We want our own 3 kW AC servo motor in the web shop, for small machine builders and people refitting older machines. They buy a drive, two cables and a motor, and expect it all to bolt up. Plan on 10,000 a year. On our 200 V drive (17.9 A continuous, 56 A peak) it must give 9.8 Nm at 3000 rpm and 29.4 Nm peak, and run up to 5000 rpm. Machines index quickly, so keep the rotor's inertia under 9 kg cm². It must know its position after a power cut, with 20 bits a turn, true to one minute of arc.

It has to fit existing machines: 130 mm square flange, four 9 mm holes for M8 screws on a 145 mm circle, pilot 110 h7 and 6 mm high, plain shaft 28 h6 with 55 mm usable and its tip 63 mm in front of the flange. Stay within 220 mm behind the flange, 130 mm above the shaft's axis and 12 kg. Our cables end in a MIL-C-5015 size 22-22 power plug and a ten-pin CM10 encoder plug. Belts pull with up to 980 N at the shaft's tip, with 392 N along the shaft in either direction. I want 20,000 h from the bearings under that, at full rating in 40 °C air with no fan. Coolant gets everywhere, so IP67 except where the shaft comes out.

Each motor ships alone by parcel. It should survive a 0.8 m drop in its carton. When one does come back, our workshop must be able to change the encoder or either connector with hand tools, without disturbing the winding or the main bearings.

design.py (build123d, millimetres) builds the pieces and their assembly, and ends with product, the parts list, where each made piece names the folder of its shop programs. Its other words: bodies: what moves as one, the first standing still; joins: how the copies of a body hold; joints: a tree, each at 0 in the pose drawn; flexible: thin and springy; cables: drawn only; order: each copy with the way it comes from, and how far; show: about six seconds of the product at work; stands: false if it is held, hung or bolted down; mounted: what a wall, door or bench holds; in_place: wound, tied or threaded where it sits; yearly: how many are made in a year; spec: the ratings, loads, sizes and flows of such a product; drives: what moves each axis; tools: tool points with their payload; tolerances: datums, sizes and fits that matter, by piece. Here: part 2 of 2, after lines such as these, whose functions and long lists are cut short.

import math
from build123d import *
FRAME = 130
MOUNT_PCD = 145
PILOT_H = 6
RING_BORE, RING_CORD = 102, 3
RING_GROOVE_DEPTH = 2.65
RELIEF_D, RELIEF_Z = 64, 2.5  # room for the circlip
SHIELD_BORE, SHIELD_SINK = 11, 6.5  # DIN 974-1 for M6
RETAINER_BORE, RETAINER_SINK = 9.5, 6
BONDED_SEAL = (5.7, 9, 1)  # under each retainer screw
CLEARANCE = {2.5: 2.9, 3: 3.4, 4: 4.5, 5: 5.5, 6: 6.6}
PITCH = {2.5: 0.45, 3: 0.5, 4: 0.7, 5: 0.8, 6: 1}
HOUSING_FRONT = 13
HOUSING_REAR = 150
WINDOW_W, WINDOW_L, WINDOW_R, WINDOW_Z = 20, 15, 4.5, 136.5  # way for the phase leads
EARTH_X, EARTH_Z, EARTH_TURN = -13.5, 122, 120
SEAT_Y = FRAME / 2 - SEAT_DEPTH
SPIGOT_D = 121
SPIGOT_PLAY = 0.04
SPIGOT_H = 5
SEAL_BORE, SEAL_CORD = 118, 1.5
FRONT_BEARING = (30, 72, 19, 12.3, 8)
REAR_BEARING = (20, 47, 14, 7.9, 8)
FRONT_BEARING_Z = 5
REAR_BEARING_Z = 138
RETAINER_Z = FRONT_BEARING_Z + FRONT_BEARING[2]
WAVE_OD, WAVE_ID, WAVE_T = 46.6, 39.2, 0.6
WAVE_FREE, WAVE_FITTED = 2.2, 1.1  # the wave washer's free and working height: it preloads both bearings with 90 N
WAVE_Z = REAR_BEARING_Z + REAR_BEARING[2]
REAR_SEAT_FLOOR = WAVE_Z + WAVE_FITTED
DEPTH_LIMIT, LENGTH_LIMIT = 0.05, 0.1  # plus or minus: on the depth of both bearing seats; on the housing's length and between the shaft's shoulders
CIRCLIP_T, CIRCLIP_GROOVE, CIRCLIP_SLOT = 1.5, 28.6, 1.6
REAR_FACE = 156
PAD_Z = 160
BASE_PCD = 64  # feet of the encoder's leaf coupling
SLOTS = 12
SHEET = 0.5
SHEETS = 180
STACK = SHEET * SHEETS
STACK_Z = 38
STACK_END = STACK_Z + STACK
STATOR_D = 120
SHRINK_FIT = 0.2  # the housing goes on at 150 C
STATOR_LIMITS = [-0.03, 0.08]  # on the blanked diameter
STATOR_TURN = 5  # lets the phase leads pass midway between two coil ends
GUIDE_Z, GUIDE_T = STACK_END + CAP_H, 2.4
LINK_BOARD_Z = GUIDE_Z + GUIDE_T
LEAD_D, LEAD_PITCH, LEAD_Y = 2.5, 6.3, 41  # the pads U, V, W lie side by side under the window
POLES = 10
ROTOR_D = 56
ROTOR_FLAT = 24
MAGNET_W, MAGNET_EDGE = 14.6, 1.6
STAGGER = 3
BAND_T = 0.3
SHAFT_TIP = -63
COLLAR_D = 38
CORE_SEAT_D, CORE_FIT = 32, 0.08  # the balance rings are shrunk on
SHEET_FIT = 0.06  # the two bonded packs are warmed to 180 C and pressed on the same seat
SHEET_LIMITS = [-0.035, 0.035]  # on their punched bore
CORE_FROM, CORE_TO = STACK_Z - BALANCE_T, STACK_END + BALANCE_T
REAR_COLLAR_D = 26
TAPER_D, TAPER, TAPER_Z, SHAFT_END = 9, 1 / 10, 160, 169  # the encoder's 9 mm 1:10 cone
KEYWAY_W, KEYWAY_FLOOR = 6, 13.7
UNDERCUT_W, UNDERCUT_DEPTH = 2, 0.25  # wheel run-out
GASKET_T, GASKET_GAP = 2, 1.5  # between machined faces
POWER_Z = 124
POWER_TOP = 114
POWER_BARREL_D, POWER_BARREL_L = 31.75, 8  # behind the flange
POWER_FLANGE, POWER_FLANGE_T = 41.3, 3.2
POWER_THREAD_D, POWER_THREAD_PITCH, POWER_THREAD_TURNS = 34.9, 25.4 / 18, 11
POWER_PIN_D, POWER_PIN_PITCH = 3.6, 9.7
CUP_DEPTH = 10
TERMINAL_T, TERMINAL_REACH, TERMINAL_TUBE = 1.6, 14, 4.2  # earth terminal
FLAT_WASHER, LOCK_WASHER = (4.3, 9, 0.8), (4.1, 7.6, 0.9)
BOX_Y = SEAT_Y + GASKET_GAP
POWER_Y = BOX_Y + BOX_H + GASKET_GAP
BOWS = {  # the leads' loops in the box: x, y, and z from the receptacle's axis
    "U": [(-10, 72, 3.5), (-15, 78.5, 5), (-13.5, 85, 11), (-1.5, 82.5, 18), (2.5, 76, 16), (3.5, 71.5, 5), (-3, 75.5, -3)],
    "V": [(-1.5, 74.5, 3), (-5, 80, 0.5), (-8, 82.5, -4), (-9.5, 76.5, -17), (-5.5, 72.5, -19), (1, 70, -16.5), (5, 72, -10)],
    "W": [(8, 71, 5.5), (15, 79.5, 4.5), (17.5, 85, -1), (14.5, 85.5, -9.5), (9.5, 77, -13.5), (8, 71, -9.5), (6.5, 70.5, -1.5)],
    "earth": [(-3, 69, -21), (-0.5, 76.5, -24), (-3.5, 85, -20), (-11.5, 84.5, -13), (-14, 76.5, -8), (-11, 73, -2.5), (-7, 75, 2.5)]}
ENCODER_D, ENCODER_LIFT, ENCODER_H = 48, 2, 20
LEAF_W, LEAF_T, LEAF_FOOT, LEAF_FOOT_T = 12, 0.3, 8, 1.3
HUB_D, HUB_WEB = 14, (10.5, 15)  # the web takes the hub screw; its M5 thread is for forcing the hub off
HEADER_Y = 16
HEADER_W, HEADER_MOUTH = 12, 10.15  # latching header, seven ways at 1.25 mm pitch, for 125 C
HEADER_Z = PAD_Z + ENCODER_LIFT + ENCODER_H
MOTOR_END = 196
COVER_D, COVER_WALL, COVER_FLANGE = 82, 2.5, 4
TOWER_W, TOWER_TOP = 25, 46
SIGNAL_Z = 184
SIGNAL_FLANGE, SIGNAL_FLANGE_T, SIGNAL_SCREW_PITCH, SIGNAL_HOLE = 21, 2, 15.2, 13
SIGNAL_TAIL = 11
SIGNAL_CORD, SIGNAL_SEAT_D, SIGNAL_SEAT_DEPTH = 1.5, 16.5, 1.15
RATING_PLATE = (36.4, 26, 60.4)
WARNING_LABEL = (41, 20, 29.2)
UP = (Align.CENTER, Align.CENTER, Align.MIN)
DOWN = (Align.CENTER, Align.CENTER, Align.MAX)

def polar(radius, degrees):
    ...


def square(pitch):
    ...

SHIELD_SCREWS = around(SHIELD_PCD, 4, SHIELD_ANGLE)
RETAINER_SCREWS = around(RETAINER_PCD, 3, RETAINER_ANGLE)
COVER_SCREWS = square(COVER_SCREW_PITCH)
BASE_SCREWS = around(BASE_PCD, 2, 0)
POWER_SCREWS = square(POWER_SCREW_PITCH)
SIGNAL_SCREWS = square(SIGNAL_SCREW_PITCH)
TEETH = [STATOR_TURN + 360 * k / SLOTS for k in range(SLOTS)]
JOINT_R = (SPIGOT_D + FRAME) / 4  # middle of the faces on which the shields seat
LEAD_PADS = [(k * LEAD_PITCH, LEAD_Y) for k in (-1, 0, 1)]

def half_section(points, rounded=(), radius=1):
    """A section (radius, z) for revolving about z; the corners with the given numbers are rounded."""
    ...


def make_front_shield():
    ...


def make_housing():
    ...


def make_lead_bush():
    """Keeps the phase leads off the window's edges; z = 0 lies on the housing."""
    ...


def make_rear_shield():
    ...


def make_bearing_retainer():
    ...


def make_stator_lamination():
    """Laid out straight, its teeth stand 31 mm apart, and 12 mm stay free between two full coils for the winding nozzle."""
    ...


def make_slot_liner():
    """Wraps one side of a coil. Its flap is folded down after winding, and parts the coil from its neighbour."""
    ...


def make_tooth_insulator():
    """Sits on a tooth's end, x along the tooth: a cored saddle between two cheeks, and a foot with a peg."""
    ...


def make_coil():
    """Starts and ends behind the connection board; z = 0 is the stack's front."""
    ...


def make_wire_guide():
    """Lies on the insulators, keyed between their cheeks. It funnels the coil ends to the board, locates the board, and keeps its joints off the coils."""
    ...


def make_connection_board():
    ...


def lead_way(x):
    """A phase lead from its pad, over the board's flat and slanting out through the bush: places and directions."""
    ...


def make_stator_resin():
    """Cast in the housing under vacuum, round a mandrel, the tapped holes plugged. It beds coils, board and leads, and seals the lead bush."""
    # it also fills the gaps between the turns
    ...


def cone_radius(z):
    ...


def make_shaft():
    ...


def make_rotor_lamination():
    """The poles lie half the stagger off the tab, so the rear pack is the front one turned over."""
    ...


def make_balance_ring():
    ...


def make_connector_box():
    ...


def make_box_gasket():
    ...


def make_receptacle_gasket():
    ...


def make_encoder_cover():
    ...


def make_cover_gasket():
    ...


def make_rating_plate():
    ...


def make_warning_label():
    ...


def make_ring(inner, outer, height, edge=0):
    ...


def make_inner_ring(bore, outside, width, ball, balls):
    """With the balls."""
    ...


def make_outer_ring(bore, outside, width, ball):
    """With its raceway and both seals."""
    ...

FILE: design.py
def make_o_ring(bore, cord):
    with BuildPart() as ring:
        Torus((bore + cord) / 2, cord / 2)
    return ring.part


def make_wave_washer():
    """At its free height; the rear bearing's outer ring and the seat's floor press its crests back to the working height."""
    wave = (WAVE_FREE - WAVE_T) / 2
    rims = [Edge.make_spline([(*polar(d / 2, a), wave + wave * math.cos(math.radians(3 * a))) for a in range(0, 360, 10)], periodic=True) for d in (WAVE_ID, WAVE_OD)]
    with BuildPart() as washer:
        extrude(Face.make_surface_from_curves(*rims), amount=WAVE_T, dir=(0, 0, 1))
    return washer.part


def make_circlip():
    inner, lug, back, gap, wide, hole = CIRCLIP_GROOVE / 2, 5, 3.5, 4.2, 4, 2
    across = (gap + wide) / 2
    with BuildPart() as clip:
        with BuildSketch() as flat:
            with Locations((0, 0.2 * back)):
                Circle(inner + 0.8 * back)
            with Locations((-across, -0.6 * inner), (across, -0.6 * inner)):
                Rectangle(wide, inner + lug, align=(Align.CENTER, Align.MAX))
            Circle(inner + lug, mode=Mode.INTERSECT)
            Circle(inner, mode=Mode.SUBTRACT)
            Rectangle(gap, inner + 2 * lug, align=(Align.CENTER, Align.MAX), mode=Mode.SUBTRACT)
            fillet(flat.vertices(), 0.15 * back)
            down = math.sqrt((inner + lug - hole) ** 2 - across**2)
            with Locations((-across, -down), (across, -down)):
                Circle(hole / 2, mode=Mode.SUBTRACT)
        extrude(amount=CIRCLIP_T)
    return clip.part


def make_magnet():
    """A bread loaf, its flat on x = 0."""
    with BuildPart() as magnet:
        with BuildSketch():
            with BuildLine():
                sides = Polyline((MAGNET_EDGE, MAGNET_W / 2), (0, MAGNET_W / 2), (0, -MAGNET_W / 2), (MAGNET_EDGE, -MAGNET_W / 2))
                ThreePointArc(sides @ 1, (ROTOR_D / 2 - ROTOR_FLAT, 0), sides @ 0)
            make_face()
        extrude(amount=STACK / 2)
    return magnet.part


def make_cap_screw(size, length):
    head, key = {3: (5.5, 2.5), 4: (7, 3), 5: (8.5, 4), 6: (10, 5)}[size]
    with BuildPart() as screw:
        Cylinder(head / 2, size, align=UP)
        chamfer(screw.edges().group_by(Axis.Z)[-1], head / 20)
        Cylinder(size / 2, length, align=DOWN)
        chamfer(screw.edges().group_by(Axis.Z)[0], size / 10)
        with BuildSketch(Plane.XY.offset(size)):
            RegularPolygon(key / 2, 6, major_radius=False)
        extrude(amount=-0.55 * size, mode=Mode.SUBTRACT)
    return screw.part


def make_pan_screw(size, length):
    head, high = {2.5: (5, 2.1), 3: (5.6, 2.4), 4: (8, 3.1)}[size]
    with BuildPart() as screw:
        Cylinder(head / 2, high, align=UP)
        fillet(screw.edges().group_by(Axis.Z)[-1], 0.55 * high)
        Cylinder(size / 2, length, align=DOWN)
        chamfer(screw.edges().group_by(Axis.Z)[0], 0.12 * size)
        with BuildSketch(Plane.XY.offset(high)):
            Rectangle(0.5 * head, 0.12 * head)
            Rectangle(0.12 * head, 0.5 * head)
        extrude(amount=-0.55 * high, mode=Mode.SUBTRACT)
    return screw.part


def make_lock_washer():
    """DIN 127 B, as pressed flat."""
    with BuildPart() as washer:
        add(make_ring(*LOCK_WASHER))
        with Locations(Location((LOCK_WASHER[1] / 2, 0, LOCK_WASHER[2] / 2), (30, 0, 0))):
            Box(LOCK_WASHER[1] / 2, 0.3, 4, mode=Mode.SUBTRACT)
    return washer.part


def make_earth_terminal():
    palm, barrel = 8, 7
    with BuildPart() as lug:
        with BuildSketch():
            Circle(palm / 2)
            with Locations((palm / 4, 0)):
                Rectangle(palm / 2 + 0.2, palm)
            Circle(4.3 / 2, mode=Mode.SUBTRACT)
        extrude(amount=TERMINAL_T)
        with BuildSketch(Plane.YZ.offset(palm / 2)):
            with Locations((0, TERMINAL_T / 2)):
                RectangleRounded(palm, TERMINAL_T, 0.3)
        with BuildSketch(Plane.YZ.offset(TERMINAL_REACH - barrel)):
            with Locations((0, TERMINAL_TUBE / 2)):
                RectangleRounded(TERMINAL_TUBE, TERMINAL_TUBE, TERMINAL_TUBE / 2 - 0.02)
        loft()
        with BuildSketch(Plane.YZ.offset(TERMINAL_REACH - barrel)):
            with Locations((0, TERMINAL_TUBE / 2)):
                Circle(TERMINAL_TUBE / 2)
                Circle(2.6 / 2, mode=Mode.SUBTRACT)
        extrude(amount=barrel)
    return lug.part


def make_power_receptacle():
    """Shell and insert; z = 0 is the flange's underside."""
    top, crest, lip, bore = POWER_TOP - POWER_Y, POWER_THREAD_D / 2, 16.2, 15.2
    root, first = crest - 0.6 * POWER_THREAD_PITCH, POWER_FLANGE_T + 0.6
    thread = [(r, first + (k + part) * POWER_THREAD_PITCH) for k in range(POWER_THREAD_TURNS) for r, part in ((root, 0), (crest, 0.42), (crest, 0.58))]
    with BuildPart() as shell:
        with BuildSketch():
            RectangleRounded(POWER_FLANGE, POWER_FLANGE, 4)
            with Locations(*POWER_SCREWS):
                Circle(3.2 / 2, mode=Mode.SUBTRACT)
        extrude(amount=POWER_FLANGE_T)
        revolve(half_section([(0, -POWER_BARREL_L), (POWER_BARREL_D / 2, -POWER_BARREL_L), (POWER_BARREL_D / 2, 0), (root, 0), *thread,
                              (lip, first + POWER_THREAD_TURNS * POWER_THREAD_PITCH + 0.3), (lip, top - 0.3), (lip - 0.3, top), (bore, top), (bore, POWER_FLANGE_T + 1), (0, POWER_FLANGE_T + 1)]), Axis.Z)
        with Locations((bore - 0.3, 0, POWER_FLANGE_T)):  # key
            Box(2, 2.2, top - POWER_FLANGE_T - 1, align=UP)
        with Locations(*square(POWER_PIN_PITCH)):
            Hole(POWER_PIN_D / 2)
    return shell.part


def make_power_pin():
    """A size 8 contact, crimped on its lead. It clicks into the insert from behind, and a release tool takes it out again."""
    with BuildPart() as pin:
        with Locations((0, 0, -CUP_DEPTH)):
            Cylinder(POWER_PIN_D / 2, CUP_DEPTH + POWER_TOP - POWER_Y - 1.5, align=UP)
            fillet(pin.edges().group_by(Axis.Z)[-1], POWER_PIN_D / 2 - 0.2)
            Cylinder(1.2, 4, align=UP, mode=Mode.SUBTRACT)
    return pin.part


def make_encoder_receptacle():
    """z = 0 is the flange's underside."""
    tail = SIGNAL_HOLE / 2 - 0.25
    with BuildPart() as shell:
        with BuildSketch():
            RectangleRounded(SIGNAL_FLANGE, SIGNAL_FLANGE, 2)
            with Locations(*SIGNAL_SCREWS):
                Circle(CLEARANCE[2.5] / 2, mode=Mode.SUBTRACT)
        extrude(amount=SIGNAL_FLANGE_T)
        revolve(half_section([(0, -SIGNAL_TAIL), (tail, -SIGNAL_TAIL), (tail, 0), (7.6, 0), (7.6, 10), (6.9, 10), (6.9, 12), (7.6, 12), (7.6, 16.5), (7.1, 17),
                              (6, 17), (6, 7), (0, 7)]), Axis.Z)
        with Locations((0, 5.8, 7)):  # key
            Box(1.4, 1.2, 9, align=UP)
        with Locations(*[(2.3 * (k - (count - 1) / 2), 2.4 * row, 7) for row, count in ((-1, 3), (0, 4), (1, 3)) for k in range(count)]):
            Cylinder(0.4, 6, align=UP)
    return shell.part


def make_encoder_body():
    """With its leaf coupling and the header, whose mouth faces +y; z = 0 lies on the rear shield's pad."""
    foot, top = (BASE_PCD - LEAF_FOOT) / 2, ENCODER_LIFT + ENCODER_H
    with BuildPart() as body:
        with Locations((0, 0, ENCODER_LIFT)):
            Cylinder(ENCODER_D / 2, ENCODER_H, align=UP)
        chamfer(body.edges().group_by(Axis.Z)[-1], 1)
        with BuildSketch(Plane.XZ):
            Polygon((foot - LEAF_T, 0), (foot + LEAF_FOOT, 0), (foot + LEAF_FOOT, LEAF_FOOT_T), (foot, LEAF_FOOT_T), (foot, ENCODER_LIFT + LEAF_T),
                    (HUB_D, ENCODER_LIFT + LEAF_T), (HUB_D, ENCODER_LIFT), (foot - LEAF_T, ENCODER_LIFT), align=None)
            mirror(about=Plane.YZ)
        extrude(amount=LEAF_W / 2, both=True)
        Hole(HUB_D / 2 + 0.05)
        with Locations(*BASE_SCREWS):
            Hole(CLEARANCE[3] / 2)
        with Locations((0, HEADER_Y, top)):
            Box(HEADER_W, 4.1, 4.25, align=UP)
            with Locations((0, 1, 0.6)):
                Box(HEADER_MOUTH, 4.1, 3.1, align=UP, mode=Mode.SUBTRACT)
    return body.part


def make_encoder_shaft():
    """The hollow shaft, which carries the code disc inside the unit; z = 0 is the cone's wide end."""
    with BuildPart() as hub:
        revolve(half_section([
            (cone_radius(TAPER_Z + 0.3), 0.3), (TAPER_D / 2 + 0.3, 0), (HUB_D / 2, 0), (HUB_D / 2, HEADER_Z - TAPER_Z), (4, HEADER_Z - TAPER_Z),
            (4, HUB_WEB[1]), (5 / 2, HUB_WEB[1]), (5 / 2, HUB_WEB[0]), (cone_radius(TAPER_Z + HUB_WEB[0]), HUB_WEB[0])]), Axis.Z)
    return hub.part


def make_plug():
    with BuildPart() as plug:
        with Locations((0, 1.8, 0.6)):
            Box(HEADER_MOUTH + 0.04, 5.7, 3.1, align=UP)
        with Locations((0, 3.6, 3.7)):  # latch, which also keys it
            Box(4, 2, 1.2, align=UP)
    return plug.part


# Places: the motor lies on its flat, the shaft toward -y
MOTOR = Location(Plane(origin=(0, 0, FRAME / 2), x_dir=(-1, 0, 0), z_dir=(0, 1, 0)))
OVER = Rot(180, 0, 0)


def on_axis(z, turn=0):
    return MOTOR * Pos(0, 0, z) * Rot(0, 0, turn)


def on_top(height, z):
    """On the motor's upper side, z up and y rearward."""
    return Pos(0, z, FRAME / 2 + height)


def spot(x, y, z):
    """A point in motor coordinates, as it lies in the product."""
    return [-x, z, FRAME / 2 + y]


MAGNET_PLACES = [(STACK_Z + row * STACK / 2, 90 + (0.5 - row) * STAGGER + 360 * k / POLES) for row in (0, 1) for k in range(POLES)]
POWER = on_top(POWER_Y, POWER_Z)
SIGNAL = on_top(TOWER_TOP, SIGNAL_Z)
EARTH = on_top(SEAT_Y, EARTH_Z) * Pos(-EARTH_X, 0) * Rot(0, 0, -EARTH_TURN)
SQUEEZE = (GASKET_T - GASKET_GAP) / 2

if __name__ == "__main__":
    stator_lamination, rotor_lamination, coil = make_stator_lamination(), make_rotor_lamination(), make_coil()
    liner, insulator, magnet, balance_ring = make_slot_liner(), make_tooth_insulator(), make_magnet(), make_balance_ring()
    body_seal, bonded_seal, power_pin = make_o_ring(SEAL_BORE, SEAL_CORD), make_ring(*BONDED_SEAL), make_power_pin()
    shield_screw, retainer_screw, cover_screw, base_screw = make_cap_screw(6, 20), make_cap_screw(5, 28), make_cap_screw(4, 10), make_cap_screw(3, 6)
    power_screw, signal_screw = make_pan_screw(3, 35), make_pan_screw(2.5, 6)
    assembly = Compound(children=[
        MOTOR * make_housing(),  # Housing-1
        MOTOR * make_front_shield(),  # Front shield-1
        MOTOR * make_rear_shield(),  # Rear shield-1
        *[on_axis(z) * body_seal for z in (HOUSING_FRONT + SPIGOT_H / 2, HOUSING_REAR - SPIGOT_H / 2)],  # Body O-ring
        on_axis(RING_GROOVE_DEPTH - PILOT_H - RING_CORD / 2) * make_o_ring(RING_BORE, RING_CORD),  # Pilot ring-1
        *[MOTOR * Pos(x, y, SHIELD_SINK) * OVER * shield_screw for x, y in SHIELD_SCREWS],  # Shield screw
        *[MOTOR * Pos(x, y, REAR_FACE) * shield_screw for x, y in SHIELD_SCREWS],  # Shield screw
        on_axis(RETAINER_Z) * make_bearing_retainer(),  # Bearing retainer-1
        *[MOTOR * Pos(x, y, RETAINER_SINK - PILOT_H) * OVER * bonded_seal for x, y in RETAINER_SCREWS],  # Bonded seal
        *[MOTOR * Pos(x, y, RETAINER_SINK - PILOT_H - BONDED_SEAL[2]) * OVER * retainer_screw for x, y in RETAINER_SCREWS],  # Retainer screw
        on_axis(FRONT_BEARING_Z) * make_outer_ring(*FRONT_BEARING[:4]),  # Front bearing outer ring-1
        on_axis(FRONT_BEARING_Z) * make_inner_ring(*FRONT_BEARING),  # Front bearing inner ring-1
        on_axis(REAR_BEARING_Z) * make_outer_ring(*REAR_BEARING[:4]),  # Rear bearing outer ring-1
        on_axis(REAR_BEARING_Z) * make_inner_ring(*REAR_BEARING),  # Rear bearing inner ring-1
        on_axis(WAVE_Z - (WAVE_FREE - WAVE_FITTED) / 2) * make_wave_washer(),  # Wave washer-1
        on_axis(FRONT_BEARING_Z - CIRCLIP_T) * make_circlip(),  # Circlip-1
        *[on_axis(STACK_Z + k * SHEET, STATOR_TURN) * stator_lamination for k in range(SHEETS)],  # Stator lamination
        *[on_axis(STACK_Z + STACK / 2, a) * side * liner for a in TEETH for side in (Location(), OVER)],  # Slot liner
        *[on_axis(STACK_Z, a) * OVER * insulator for a in TEETH],  # Tooth insulator
        *[on_axis(STACK_END, a) * insulator for a in TEETH],  # Tooth insulator
        *[on_axis(STACK_Z, a) * coil for a in TEETH],  # Coil
        on_axis(GUIDE_Z) * make_wire_guide(),  # Wire guide-1
        on_axis(LINK_BOARD_Z) * make_connection_board(),  # Connection board-1
        MOTOR * make_stator_resin(),  # Stator resin-1
        MOTOR * make_shaft(),  # Shaft-1
        *[on_axis(z) * balance_ring for z in (CORE_FROM, STACK_END)],  # Balance ring
        *[on_axis(STACK_Z + k * SHEET) * rotor_lamination for k in range(SHEETS // 2)],  # Rotor lamination
        *[on_axis(STACK_Z + (k + 1) * SHEET) * Rot(0, 180, 0) * rotor_lamination for k in range(SHEETS // 2, SHEETS)],  # Rotor lamination
        *[on_axis(z, a) * Pos(ROTOR_FLAT, 0) * magnet for z, a in MAGNET_PLACES],  # Magnet
        on_axis(STACK_Z) * make_ring(ROTOR_D, ROTOR_D + 2 * BAND_T, STACK),  # Magnet band-1
        on_top(SEAT_Y, WINDOW_Z) * make_lead_bush(),  # Lead bush-1
        on_top(SEAT_Y - SQUEEZE, POWER_Z) * make_box_gasket(),  # Box gasket-1
        on_top(BOX_Y, POWER_Z) * make_connector_box(),  # Connector box-1
        POWER * Pos(0, 0, SQUEEZE - GASKET_T) * make_receptacle_gasket(),  # Receptacle gasket-1
        POWER * make_power_receptacle(),  # Power receptacle-1
        *[POWER * Pos(x, y) * power_pin for x, y in square(POWER_PIN_PITCH)],  # Power pin
        *[POWER * Pos(x, y, POWER_FLANGE_T) * power_screw for x, y in POWER_SCREWS],  # Power receptacle screw
        EARTH * make_earth_terminal(),  # Earth terminal-1
        EARTH * Pos(0, 0, TERMINAL_T) * make_ring(*FLAT_WASHER),  # Earth washer-1
        EARTH * Pos(0, 0, TERMINAL_T + FLAT_WASHER[2]) * make_lock_washer(),  # Lock washer-1
        EARTH * Pos(0, 0, TERMINAL_T + FLAT_WASHER[2] + LOCK_WASHER[2]) * make_pan_screw(4, 8),  # Earth screw-1
        on_axis(PAD_Z) * make_encoder_body(),  # Encoder body-1
        on_axis(TAPER_Z) * make_encoder_shaft(),  # Encoder shaft-1
        on_axis(TAPER_Z + HUB_WEB[1]) * make_cap_screw(4, 16),  # Hub screw-1
        *[MOTOR * Pos(x, y, PAD_Z + LEAF_FOOT_T) * base_screw for x, y in BASE_SCREWS],  # Base screw
        MOTOR * Pos(0, HEADER_Y, HEADER_Z) * make_plug(),  # Encoder plug-1
        on_axis(PAD_Z - SQUEEZE) * make_cover_gasket(),  # Cover gasket-1
        on_axis(PAD_Z) * make_encoder_cover(),  # Encoder cover-1
        *[MOTOR * Pos(x, y, PAD_Z + COVER_FLANGE) * cover_screw for x, y in COVER_SCREWS],  # Cover screw
        SIGNAL * Pos(0, 0, -SIGNAL_SEAT_DEPTH / 2) * make_o_ring(SIGNAL_HOLE, SIGNAL_CORD),  # Signal O-ring-1
        SIGNAL * make_encoder_receptacle(),  # Encoder receptacle-1
        *[SIGNAL * Pos(x, y, SIGNAL_FLANGE_T) * signal_screw for x, y in SIGNAL_SCREWS],  # Encoder receptacle screw
        on_top(FRAME / 2, RATING_PLATE[2]) * make_rating_plate(),  # Rating plate-1
        on_top(FRAME / 2, WARNING_LABEL[2]) * make_warning_label(),  # Warning label-1
    ])


def copies(name, first, last=None):
    return [f"{name}-{k}" for k in range(first, (last or first) + 1)]


def put(names, way, travel):
    return {"put": names if isinstance(names, list) else [names], "from": way, "travel": travel}


FRONT, REAR, ABOVE = [0, -1, 0], [0, 1, 0], [0, 0, 1]
STATOR_PACK, ROTOR_SHEETS = copies("Stator lamination", 1, SHEETS), copies("Rotor lamination", 1, SHEETS)
ROTOR_PACKS = [ROTOR_SHEETS[:SHEETS // 2], ROTOR_SHEETS[SHEETS // 2:]]
COILS, MAGNETS = copies("Coil", 1, SLOTS), copies("Magnet", 1, 2 * POLES)
CUP_Y = POWER_Y - CUP_DEPTH
PIN = POWER_PIN_PITCH / 2
PLUG_TAIL = (HEADER_Y + 4.65, HEADER_Z + 2.2)


def outward(degrees):
    """The way from the axis toward that angle, as it lies in the product."""
    x, y = polar(1, degrees)
    return [-x, 0, y]


def stacked(pack):
    """The blanks pile up in the die's heated choke, and leave the press as one bonded pack."""
    return [{"put": pack[:1]}, *[put(sheet, REAR, 2) for sheet in pack[1:]]]


def cable(d, colour, *points):
    """Each point is a place and a direction, both in motor coordinates."""
    return {"d": d, "finish": colour + " plastic", "through": [["frame", spot(*at), [-way[0], way[2], way[1]]] for at, way in points]}


def round_arc(centre, radius, start, end, z):
    """Places and directions along an arc that lies square to the shaft."""
    steps = math.ceil(abs(end - start) / 45)
    angles = [start + (end - start) * k / steps for k in range(steps + 1)]
    return [((centre[0] + polar(radius, a)[0], centre[1] + polar(radius, a)[1], z), (*polar(1, a + math.copysign(90, end - start)), 0)) for a in angles]


def looped(start, bow, pin):
    """On from start to a contact. The 70 mm or more of each loop let the receptacle be held 45 mm up, to click its contacts in."""
    places = [start[0], *[(x, y, POWER_Z + z) for x, y, z in bow], (pin[0], CUP_Y, POWER_Z + pin[1])]
    loop = Edge.make_spline([Vector(place) for place in places], tangents=[Vector(start[1]), Vector(0, 1, 0)], scale=False)
    return [(tuple(loop @ (k / 14)), tuple(loop % (k / 14))) for k in range(15)]


def phase_lead(colour, pad, bow, pin):
    """Fast in the resin up to the bush."""
    *bedded, out = lead_way(pad[0])
    return cable(LEAD_D, colour, *bedded, *looped(out, bow, pin))


def earth_lead(bow, pin):
    dx, dz = polar(1, 180 + EARTH_TURN)
    terminal = (EARTH_X + TERMINAL_REACH * dx, SEAT_Y + TERMINAL_TUBE / 2, EARTH_Z + TERMINAL_REACH * dz), (dx, 0, dz)
    return cable(LEAD_D, "green", *looped(terminal, bow, pin))


def signal_lead(colour, x, d=1.8):
    """A twisted pair, or a single wire. Its loop lets the cover come off by 90 mm, so that a finger reaches the plug."""
    (y, z), loop, over = PLUG_TAIL, 9, HEADER_Z + 8.5
    return cable(d, colour, *round_arc((loop, y), loop - x, 180, 0, z), *round_arc((loop, -5), loop - x, 0, -180, over),
                 ((x, HEADER_Y + 4, over), (0, 1, 0)), ((x, TOWER_TOP - SIGNAL_TAIL, SIGNAL_Z + 2.4), (0, 1, 0)))


def made(folder, material, finish):
    return {"folder": folder, "material": material, "finish": finish}


BLACK, STEEL = "#363637 paint", "blackened steel"
POWER_UNIT = "waterproof box receptacle JL10-2E22-22PCE, sealed insert, IP67, 4 snap-in crimp contacts, 46 A, 500 V"
ENCODER_UNIT = ("absolute optical servo encoder 48 x 22 with its own bearings, 1:10 cone 9 mm, M5 forcing thread, leaf coupling for 0.5 mm of end float; "
                "20 bits, 50 arc seconds, turn count on 3.6 V up to 6000 rpm, RS-485, 5 V 0.15 A, 115 C")
GREASE = "polyurea grease on ester oil, to 160 C"
FRONT_UNIT = f"deep-groove ball bearing 6306-2RZ, 30 x 72 x 19, C 29.6 kN, HNBR seals, {GREASE}"
REAR_UNIT = f"deep-groove ball bearing 6204-2RZ, 20 x 47 x 14, HNBR seals, {GREASE}"

product = {
    "name": "AC servo motor, 3 kW, 130 mm flange",
    "yearly": 10000,
    "pieces": {
        "Housing": made("housing", "aluminium 6063-T6", BLACK),
        "Front shield": made("front_shield", "aluminium A380", "aluminium"),
        "Rear shield": made("rear_shield", "aluminium A380", BLACK),
        "Bearing retainer": made("bearing_retainer", "steel DC01", "zinc steel"),
        "Stator lamination": made("stator_lamination", "electrical steel M400-50A", "grey steel"),
        "Slot liner": {**made("slot_liner", "aramid paper", "white plastic"), "flexible": True},  # its flap stands open during winding
        "Tooth insulator": made("tooth_insulator", "PPS-GF40", "#e2d3a8 plastic"),
        "Coil": made("coil", "copper", "copper"),
        "Wire guide": made("wire_guide", "PPS-GF40", "#e2d3a8 plastic"),
        "Connection board": made("connection_board", "FR4", "green plastic"),
        "Shaft": made("shaft", "steel C45", "steel"),
        "Rotor lamination": made("rotor_lamination", "electrical steel M400-50A", "grey steel"),
        "Balance ring": made("balance_ring", "brass C360", "brass"),
        "Connector box": made("connector_box", "aluminium A380", "#18191b paint"),
        "Lead bush": made("lead_bush", "rubber HNBR", "black rubber"),
        "Box gasket": made("box_gasket", "rubber HNBR", "black rubber"),
        "Receptacle gasket": made("receptacle_gasket", "rubber HNBR", "black rubber"),
        "Encoder cover": made("encoder_cover", "aluminium A380", BLACK),
        "Cover gasket": made("cover_gasket", "rubber HNBR", "black rubber"),
        "Rating plate": made("rating_plate", "PET", "#e8e8e8 plastic"),
        "Warning label": made("warning_label", "PET", "#e8e8e8 plastic"),
        "Magnet": {"bought": "NdFeB bread-loaf magnet N48SH, 14.6 x 4 x 45", "material": "neodymium magnet", "finish": "nickel", "grams": 15.9},
        "Magnet band": {"bought": "glass-fibre banding tape 0.3 mm, epoxy prepreg", "material": "glass fibre", "finish": "#d9d3a0 plastic", "grams": 9},
        "Stator resin": {"bought": "filled epoxy potting resin, class F, 1 W/mK", "material": "epoxy", "finish": "#3a3530 plastic", "grams": 480},
        "Front bearing outer ring": {"bought": FRONT_UNIT, "material": "bearing steel 100Cr6", "finish": "steel", "grams": 185},
        "Front bearing inner ring": {"bought": FRONT_UNIT, "material": "bearing steel 100Cr6", "finish": "steel", "grams": 165},
        "Rear bearing outer ring": {"bought": REAR_UNIT, "material": "bearing steel 100Cr6", "finish": "steel", "grams": 58},
        "Rear bearing inner ring": {"bought": REAR_UNIT, "material": "bearing steel 100Cr6", "finish": "steel", "grams": 48},
        "Wave washer": {"bought": f"wave spring washer for bearing 6204, 46.6 x 39.2 x 0.6, {WAVE_FREE} mm free, 90 N at {WAVE_FITTED} mm",
                        "material": "spring steel", "finish": "bright steel", "grams": 2.3, "flexible": True},
        "Circlip": {"bought": "shaft circlip DIN 471 30 x 1.5, groove 28.6 x 1.6", "material": "spring steel", "finish": "blackened spring steel", "grams": 3.2},
        "Body O-ring": {"bought": f"ORING {SEAL_BORE}x{SEAL_CORD}"},  # HNBR 70
        "Signal O-ring": {"bought": f"ORING {SIGNAL_HOLE}x{SIGNAL_CORD}"},  # HNBR 70

        "Pilot ring": {"bought": "O-ring 101 x 3, HNBR 70", "material": "rubber HNBR", "finish": "black rubber", "grams": 2.9},  # drawn as stretched; it seals on the machine's seat
        "Bonded seal": {"bought": "bonded seal M5, 5.7 x 9 x 1, HNBR", "material": "steel", "finish": "zinc steel", "grams": 0.25},
        "Earth washer": {"bought": "ISO7089 M4"},
        "Lock washer": {"bought": "spring lock washer M4, DIN 127 B, 4.1 x 7.6 x 0.9", "material": "zinc steel", "finish": "zinc steel", "grams": 0.2},
        # every machine screw but the earth screw goes in with thread locker
        "Shield screw": {"bought": "ISO4762 M6x20", "finish": STEEL},
        "Retainer screw": {"bought": "ISO4762 M5x28", "finish": STEEL},
        "Cover screw": {"bought": "ISO4762 M4x10", "finish": STEEL},
        "Hub screw": {"bought": "ISO4762 M4x16", "finish": "stainless steel"},
        "Base screw": {"bought": "ISO4762 M3x6", "finish": STEEL},
        "Earth screw": {"bought": "ISO7045 M4x8"},
        "Power receptacle screw": {"bought": "self-sealing pan head screw M3x35, HNBR O-ring under its head", "material": "steel", "finish": "nickel", "grams": 2,
                                   "threads": [{"male": True, "d": 3, "pitch": PITCH[3], "from": [0, 0, 0], "to": [0, 0, -35]}]},
        "Encoder receptacle screw": {"bought": "ISO7045 M2.5x6", "finish": "nickel"},
        "Earth terminal": {"bought": "bare ring terminal 2.5 mm2, M4", "material": "copper, tinned", "finish": "tin", "grams": 1.2},
        "Power receptacle": {"bought": POWER_UNIT, "material": "aluminium", "finish": "#1d1d1e paint", "grams": 28},
        "Power pin": {"bought": POWER_UNIT, "material": "brass", "finish": "silver", "grams": 2.4},
        "Encoder receptacle": {"bought": "flange receptacle CM10-R10P, 10 pins", "material": "zinc", "finish": "nickel", "grams": 15},
        "Encoder body": {"bought": ENCODER_UNIT, "material": "aluminium", "finish": "black plastic", "grams": 60},
        "Encoder shaft": {"bought": ENCODER_UNIT, "material": "stainless steel", "finish": "stainless steel", "grams": 20},
        "Encoder plug": {"bought": "latching crimp plug, 7 pins, 1.25 mm pitch, 125 C", "material": "PBT-GF30", "finish": "white plastic", "grams": 0.2},
    },
    "bodies": {
        "frame": ["Housing-1"],
        "rotor": ["Shaft-1", *ROTOR_SHEETS, *MAGNETS, "Magnet band-1", *copies("Balance ring", 1, 2), "Front bearing inner ring-1", "Rear bearing inner ring-1",
                  "Circlip-1", "Encoder shaft-1", "Hub screw-1"],
    },
    "joins": [
        *[[a, b, "glue"] for pack in (STATOR_PACK, *ROTOR_PACKS) for a, b in zip(pack, pack[1:])],  # bonding varnish
        *[[sheet, "Housing-1", "press"] for sheet in STATOR_PACK[:-round(UNDERCUT_W / SHEET)]],  # shrunk over the ring, which it keeps shut; the last sheets lie in the relief
        ["Stator resin-1", "Housing-1", "glue"],
        ["Lead bush-1", "Housing-1", "press"],
        *[[coil, f"Tooth insulator-{k + 1 + end * SLOTS}", "linked"] for k, coil in enumerate(COILS) for end in (0, 1)],
        *[[coil, "Connection board-1", "solder"] for coil in COILS],
        *[[sheet, "Shaft-1", "press"] for sheet in ROTOR_SHEETS],
        *[[magnet, ROTOR_SHEETS[SHEETS // 4 + k // POLES * SHEETS // 2], "glue"] for k, magnet in enumerate(MAGNETS)],  # bonded to all 90 sheets of its row
        ["Magnet band-1", "Magnet-1", "tie"],  # wound under tension over all the magnets and cured
        *[[ring, "Shaft-1", "press"] for ring in (*copies("Balance ring", 1, 2), "Front bearing inner ring-1", "Rear bearing inner ring-1")],
        ["Circlip-1", "Shaft-1", "snap"],
        ["Pilot ring-1", "Front shield-1", "press"],  # stretched by 1 mm over the groove's inner flank
        ["Encoder plug-1", "Encoder body-1", "press"],  # its latch clicks in
        ["Cover gasket-1", "Encoder cover-1", "glue"],  # self-adhesive on that side
        ["Rating plate-1", "Housing-1", "glue"],
        ["Warning label-1", "Housing-1", "glue"],
    ],
    "joints": [{"name": "shaft", "type": "hinge", "on": "frame", "moves": "rotor", "at": spot(0, 0, 0), "axis": FRONT}],
    # 60 series turns a phase and 1 mWb a pole give 0.59 Nm/A with warm magnets: 10.5 Nm at 17.9 A, and, with the teeth saturating,
    # 29.9 Nm at 56 A, which needs 170 V at 3000 rpm; 179 V of back-EMF at 5000 rpm. All twelve coils act on all twenty magnets
    "drives": [{"joint": "shaft", "by": ["Coil-1", "Magnet-1"], "rated": 9.8, "peak": 29.4, "speed": 5000 * 6, "brake": False}],
    "tools": [{"on": "Shaft-1", "at": spot(0, 0, SHAFT_TIP), "payload_kg": 100}],  # the rating is 980 N across the shaft's end
    # Rails, all from the drive in its cabinet, which holds the fuses, the overload model and the torque-off input that is the stop circuit:
    #   3 x 200 V, 17.9 A rated, 56 A peak: power pins A, B, C; three 2.5 mm2 ETFE leads; connection board; coils U, V, W
    #   earth: power pin D; 2.5 mm2 lead; earth terminal on bare metal of the housing; box, shields and cover touch it with bare faces
    #   5 V, 0.15 A: encoder receptacle; red pair; keyed plug; encoder
    #   3.6 V battery: encoder receptacle; orange pair; keyed plug; the encoder's turn counter
    #   RS-485 position data: encoder; keyed plug; blue pair; encoder receptacle
    #   frame ground, for the cable's screen: encoder receptacle; green wire; keyed plug; the encoder's case; leaf coupling; bare pad of the rear shield
    "cables": [
        phase_lead("red", LEAD_PADS[0], BOWS["U"], (-PIN, -PIN)),  # U to pin A
        phase_lead("white", LEAD_PADS[1], BOWS["V"], (PIN, -PIN)),  # V to pin B
        phase_lead("blue", LEAD_PADS[2], BOWS["W"], (PIN, PIN)),  # W to pin C
        earth_lead(BOWS["earth"], (-PIN, PIN)),  # to pin D
        signal_lead("red", -2.5),
        signal_lead("blue", 0),
        signal_lead("orange", 2.5),
        signal_lead("green", -4, d=0.9),  # frame ground
    ],
    "order": [
        {"put": ["Housing-1"]},
        {"group": "stator", "steps": [
            *stacked(STATOR_PACK),
            # the chain is opened out, lined and wound, and rolled shut on a mandrel; it is drawn shut throughout
            *[put(copies("Slot liner", 1, 2 * SLOTS)[side::2], REAR, STACK + 10) for side in (0, 1)],
            put(copies("Tooth insulator", 1, SLOTS), FRONT, 10),
            put(copies("Tooth insulator", SLOTS + 1, 2 * SLOTS), REAR, 10),
            {"put": COILS, "in_place": "wound"},
            put("Wire guide-1", REAR, 10),
            put("Connection board-1", REAR, 10)]},
        put("@stator", FRONT, 140),
        put("Lead bush-1", ABOVE, 15),
        {"put": ["Stator resin-1"], "in_place": "poured"},
        {"group": "rear end", "steps": [{"put": ["Rear shield-1"]}, put("Body O-ring-2", FRONT, 20), put("Wave washer-1", FRONT, 25)]},
        put("@rear end", REAR, 25),
        put(copies("Shield screw", 5, 8), REAR, 30),
        {"group": "rotor", "steps": [
            {"put": ["Shaft-1"]},
            put("Balance ring-1", REAR, 145),
            {"group": "front pack", "steps": stacked(ROTOR_PACKS[0])},
            put("@front pack", REAR, 140),
            {"group": "rear pack", "steps": stacked(ROTOR_PACKS[1])},
            put("@rear pack", REAR, 95),
            *[put(magnet, outward(a), 10) for magnet, (z, a) in zip(MAGNETS, MAGNET_PLACES)],
            put("Balance ring-2", REAR, 50),
            {"put": ["Magnet band-1"], "in_place": "wound"},
            put(["Rear bearing inner ring-1", "Rear bearing outer ring-1"], REAR, 40),
            put("Bearing retainer-1", FRONT, 100),
            put(["Front bearing inner ring-1", "Front bearing outer ring-1"], FRONT, 95),
            put("Circlip-1", FRONT, 75),
            put("Front shield-1", FRONT, 95),
            put(copies("Bonded seal", 1, 3), FRONT, 15),
            put(copies("Retainer screw", 1, 3), FRONT, 40),
            put("Body O-ring-1", REAR, 165)]},
        put("@rotor", FRONT, 165),
        put(copies("Shield screw", 1, 4), FRONT, 35),
        put("Earth terminal-1", ABOVE, 10),
        put("Earth washer-1", ABOVE, 10),
        put("Lock washer-1", ABOVE, 10),
        put("Earth screw-1", ABOVE, 15),
        put("Box gasket-1", ABOVE, 15),
        put("Connector box-1", ABOVE, 15),
        put("Receptacle gasket-1", ABOVE, 10),
        put(["Power receptacle-1", *copies("Power pin", 1, 4)], ABOVE, 20),
        put(copies("Power receptacle screw", 1, 4), ABOVE, 60),
        put(["Encoder body-1", "Encoder shaft-1"], REAR, 20),
        put("Hub screw-1", REAR, 30),
        put(copies("Base screw", 1, 2), REAR, 30),
        put("Encoder plug-1", ABOVE, 20),  # it hangs on the receptacle's wires, with the cover held beside it
        {"group": "cover", "steps": [{"put": ["Encoder cover-1"]}, put("Signal O-ring-1", ABOVE, 10), put("Encoder receptacle-1", ABOVE, 20),
                                     put(copies("Encoder receptacle screw", 1, 4), ABOVE, 30), put("Cover gasket-1", FRONT, 10)]},
        put("@cover", REAR, 30),
        put(copies("Cover screw", 1, 4), REAR, 50),
        put(["Rating plate-1", "Warning label-1"], ABOVE, 10),
        put("Pilot ring-1", FRONT, 70),
    ],
    "show": [{"move": {"shaft": 180}, "seconds": 1}, {"move": {"shaft": -90}, "seconds": 1},
             {"move": {"shaft": 1080}, "seconds": 2.5, "steady": True}, {"move": {"shaft": 0}, "seconds": 1.5}],
    "tolerances": {
        "Stator lamination": {"features": [{"at": [*polar((STATOR_D + SHRINK_FIT) / 2, 90 / SLOTS), SHEET / 2], "size": STATOR_LIMITS}]},
        "Rotor lamination": {"features": [{"at": [0, -(CORE_SEAT_D + CORE_FIT - SHEET_FIT) / 2, SHEET / 2], "size": SHEET_LIMITS}]},
        # the faces that set the wave washer's working height
        "Front shield": {"datums": [[0, -JOINT_R, HOUSING_FRONT], [0, FRONT_BEARING[1] / 2, FRONT_BEARING_Z + 1], [*SHIELD_SCREWS[0], HOUSING_FRONT - 1]],
                         "features": [{"at": [0, (RELIEF_D + FRONT_BEARING[1]) / 4, FRONT_BEARING_Z], "place": DEPTH_LIMIT}]},
        "Housing": {"datums": [[0, -JOINT_R, HOUSING_REAR], [0, -SPIGOT_D / 2, HOUSING_FRONT + SPIGOT_H / 2], [0, SEAT_Y, EARTH_Z]],
                    "features": [{"at": [0, -JOINT_R, HOUSING_FRONT], "place": LENGTH_LIMIT}]},
        "Rear shield": {"datums": [[0, -JOINT_R, HOUSING_REAR], [0, (SPIGOT_D - SPIGOT_PLAY) / 2, HOUSING_REAR - SPIGOT_H + 1], [*SHIELD_SCREWS[0], REAR_FACE - 1]],
                        "features": [{"at": [0, (WAVE_ID + WAVE_OD) / 4, REAR_SEAT_FLOOR], "place": DEPTH_LIMIT}]},
        "Shaft": {"datums": [[0, -(FRONT_BEARING[0] + COLLAR_D) / 4, RETAINER_Z], [0, -(CORE_SEAT_D + CORE_FIT) / 2, STACK_Z], [0, KEYWAY_FLOOR, STACK_Z + STACK / 2]],
                  "features": [{"at": [0, -(REAR_BEARING[0] + REAR_COLLAR_D) / 4, REAR_BEARING_Z], "place": LENGTH_LIMIT}]},
    },
    "stands": False,
    "mounted": ["Front shield-1"],
    "spec": {
        "size": [FRAME, MOTOR_END - SHAFT_TIP, FRAME / 2 + POWER_TOP], "grams": 10500, "volts": 200, "watts": 3000,
        "ip": 67,  # but for the shaft's opening, which has no oil seal in this version
        "mates": [["Front shield-1", f"PCD {MOUNT_PCD}"]],
        "loads": [{"on": "Shaft-1", "newtons": 980, "way": [0, 0, -1], "at": spot(0, 0, SHAFT_TIP)},
                  {"on": "Shaft-1", "newtons": 392, "way": FRONT, "at": spot(0, 0, SHAFT_TIP)},
                  {"joint": "shaft", "newton_metres": 29.4}],
    },
}
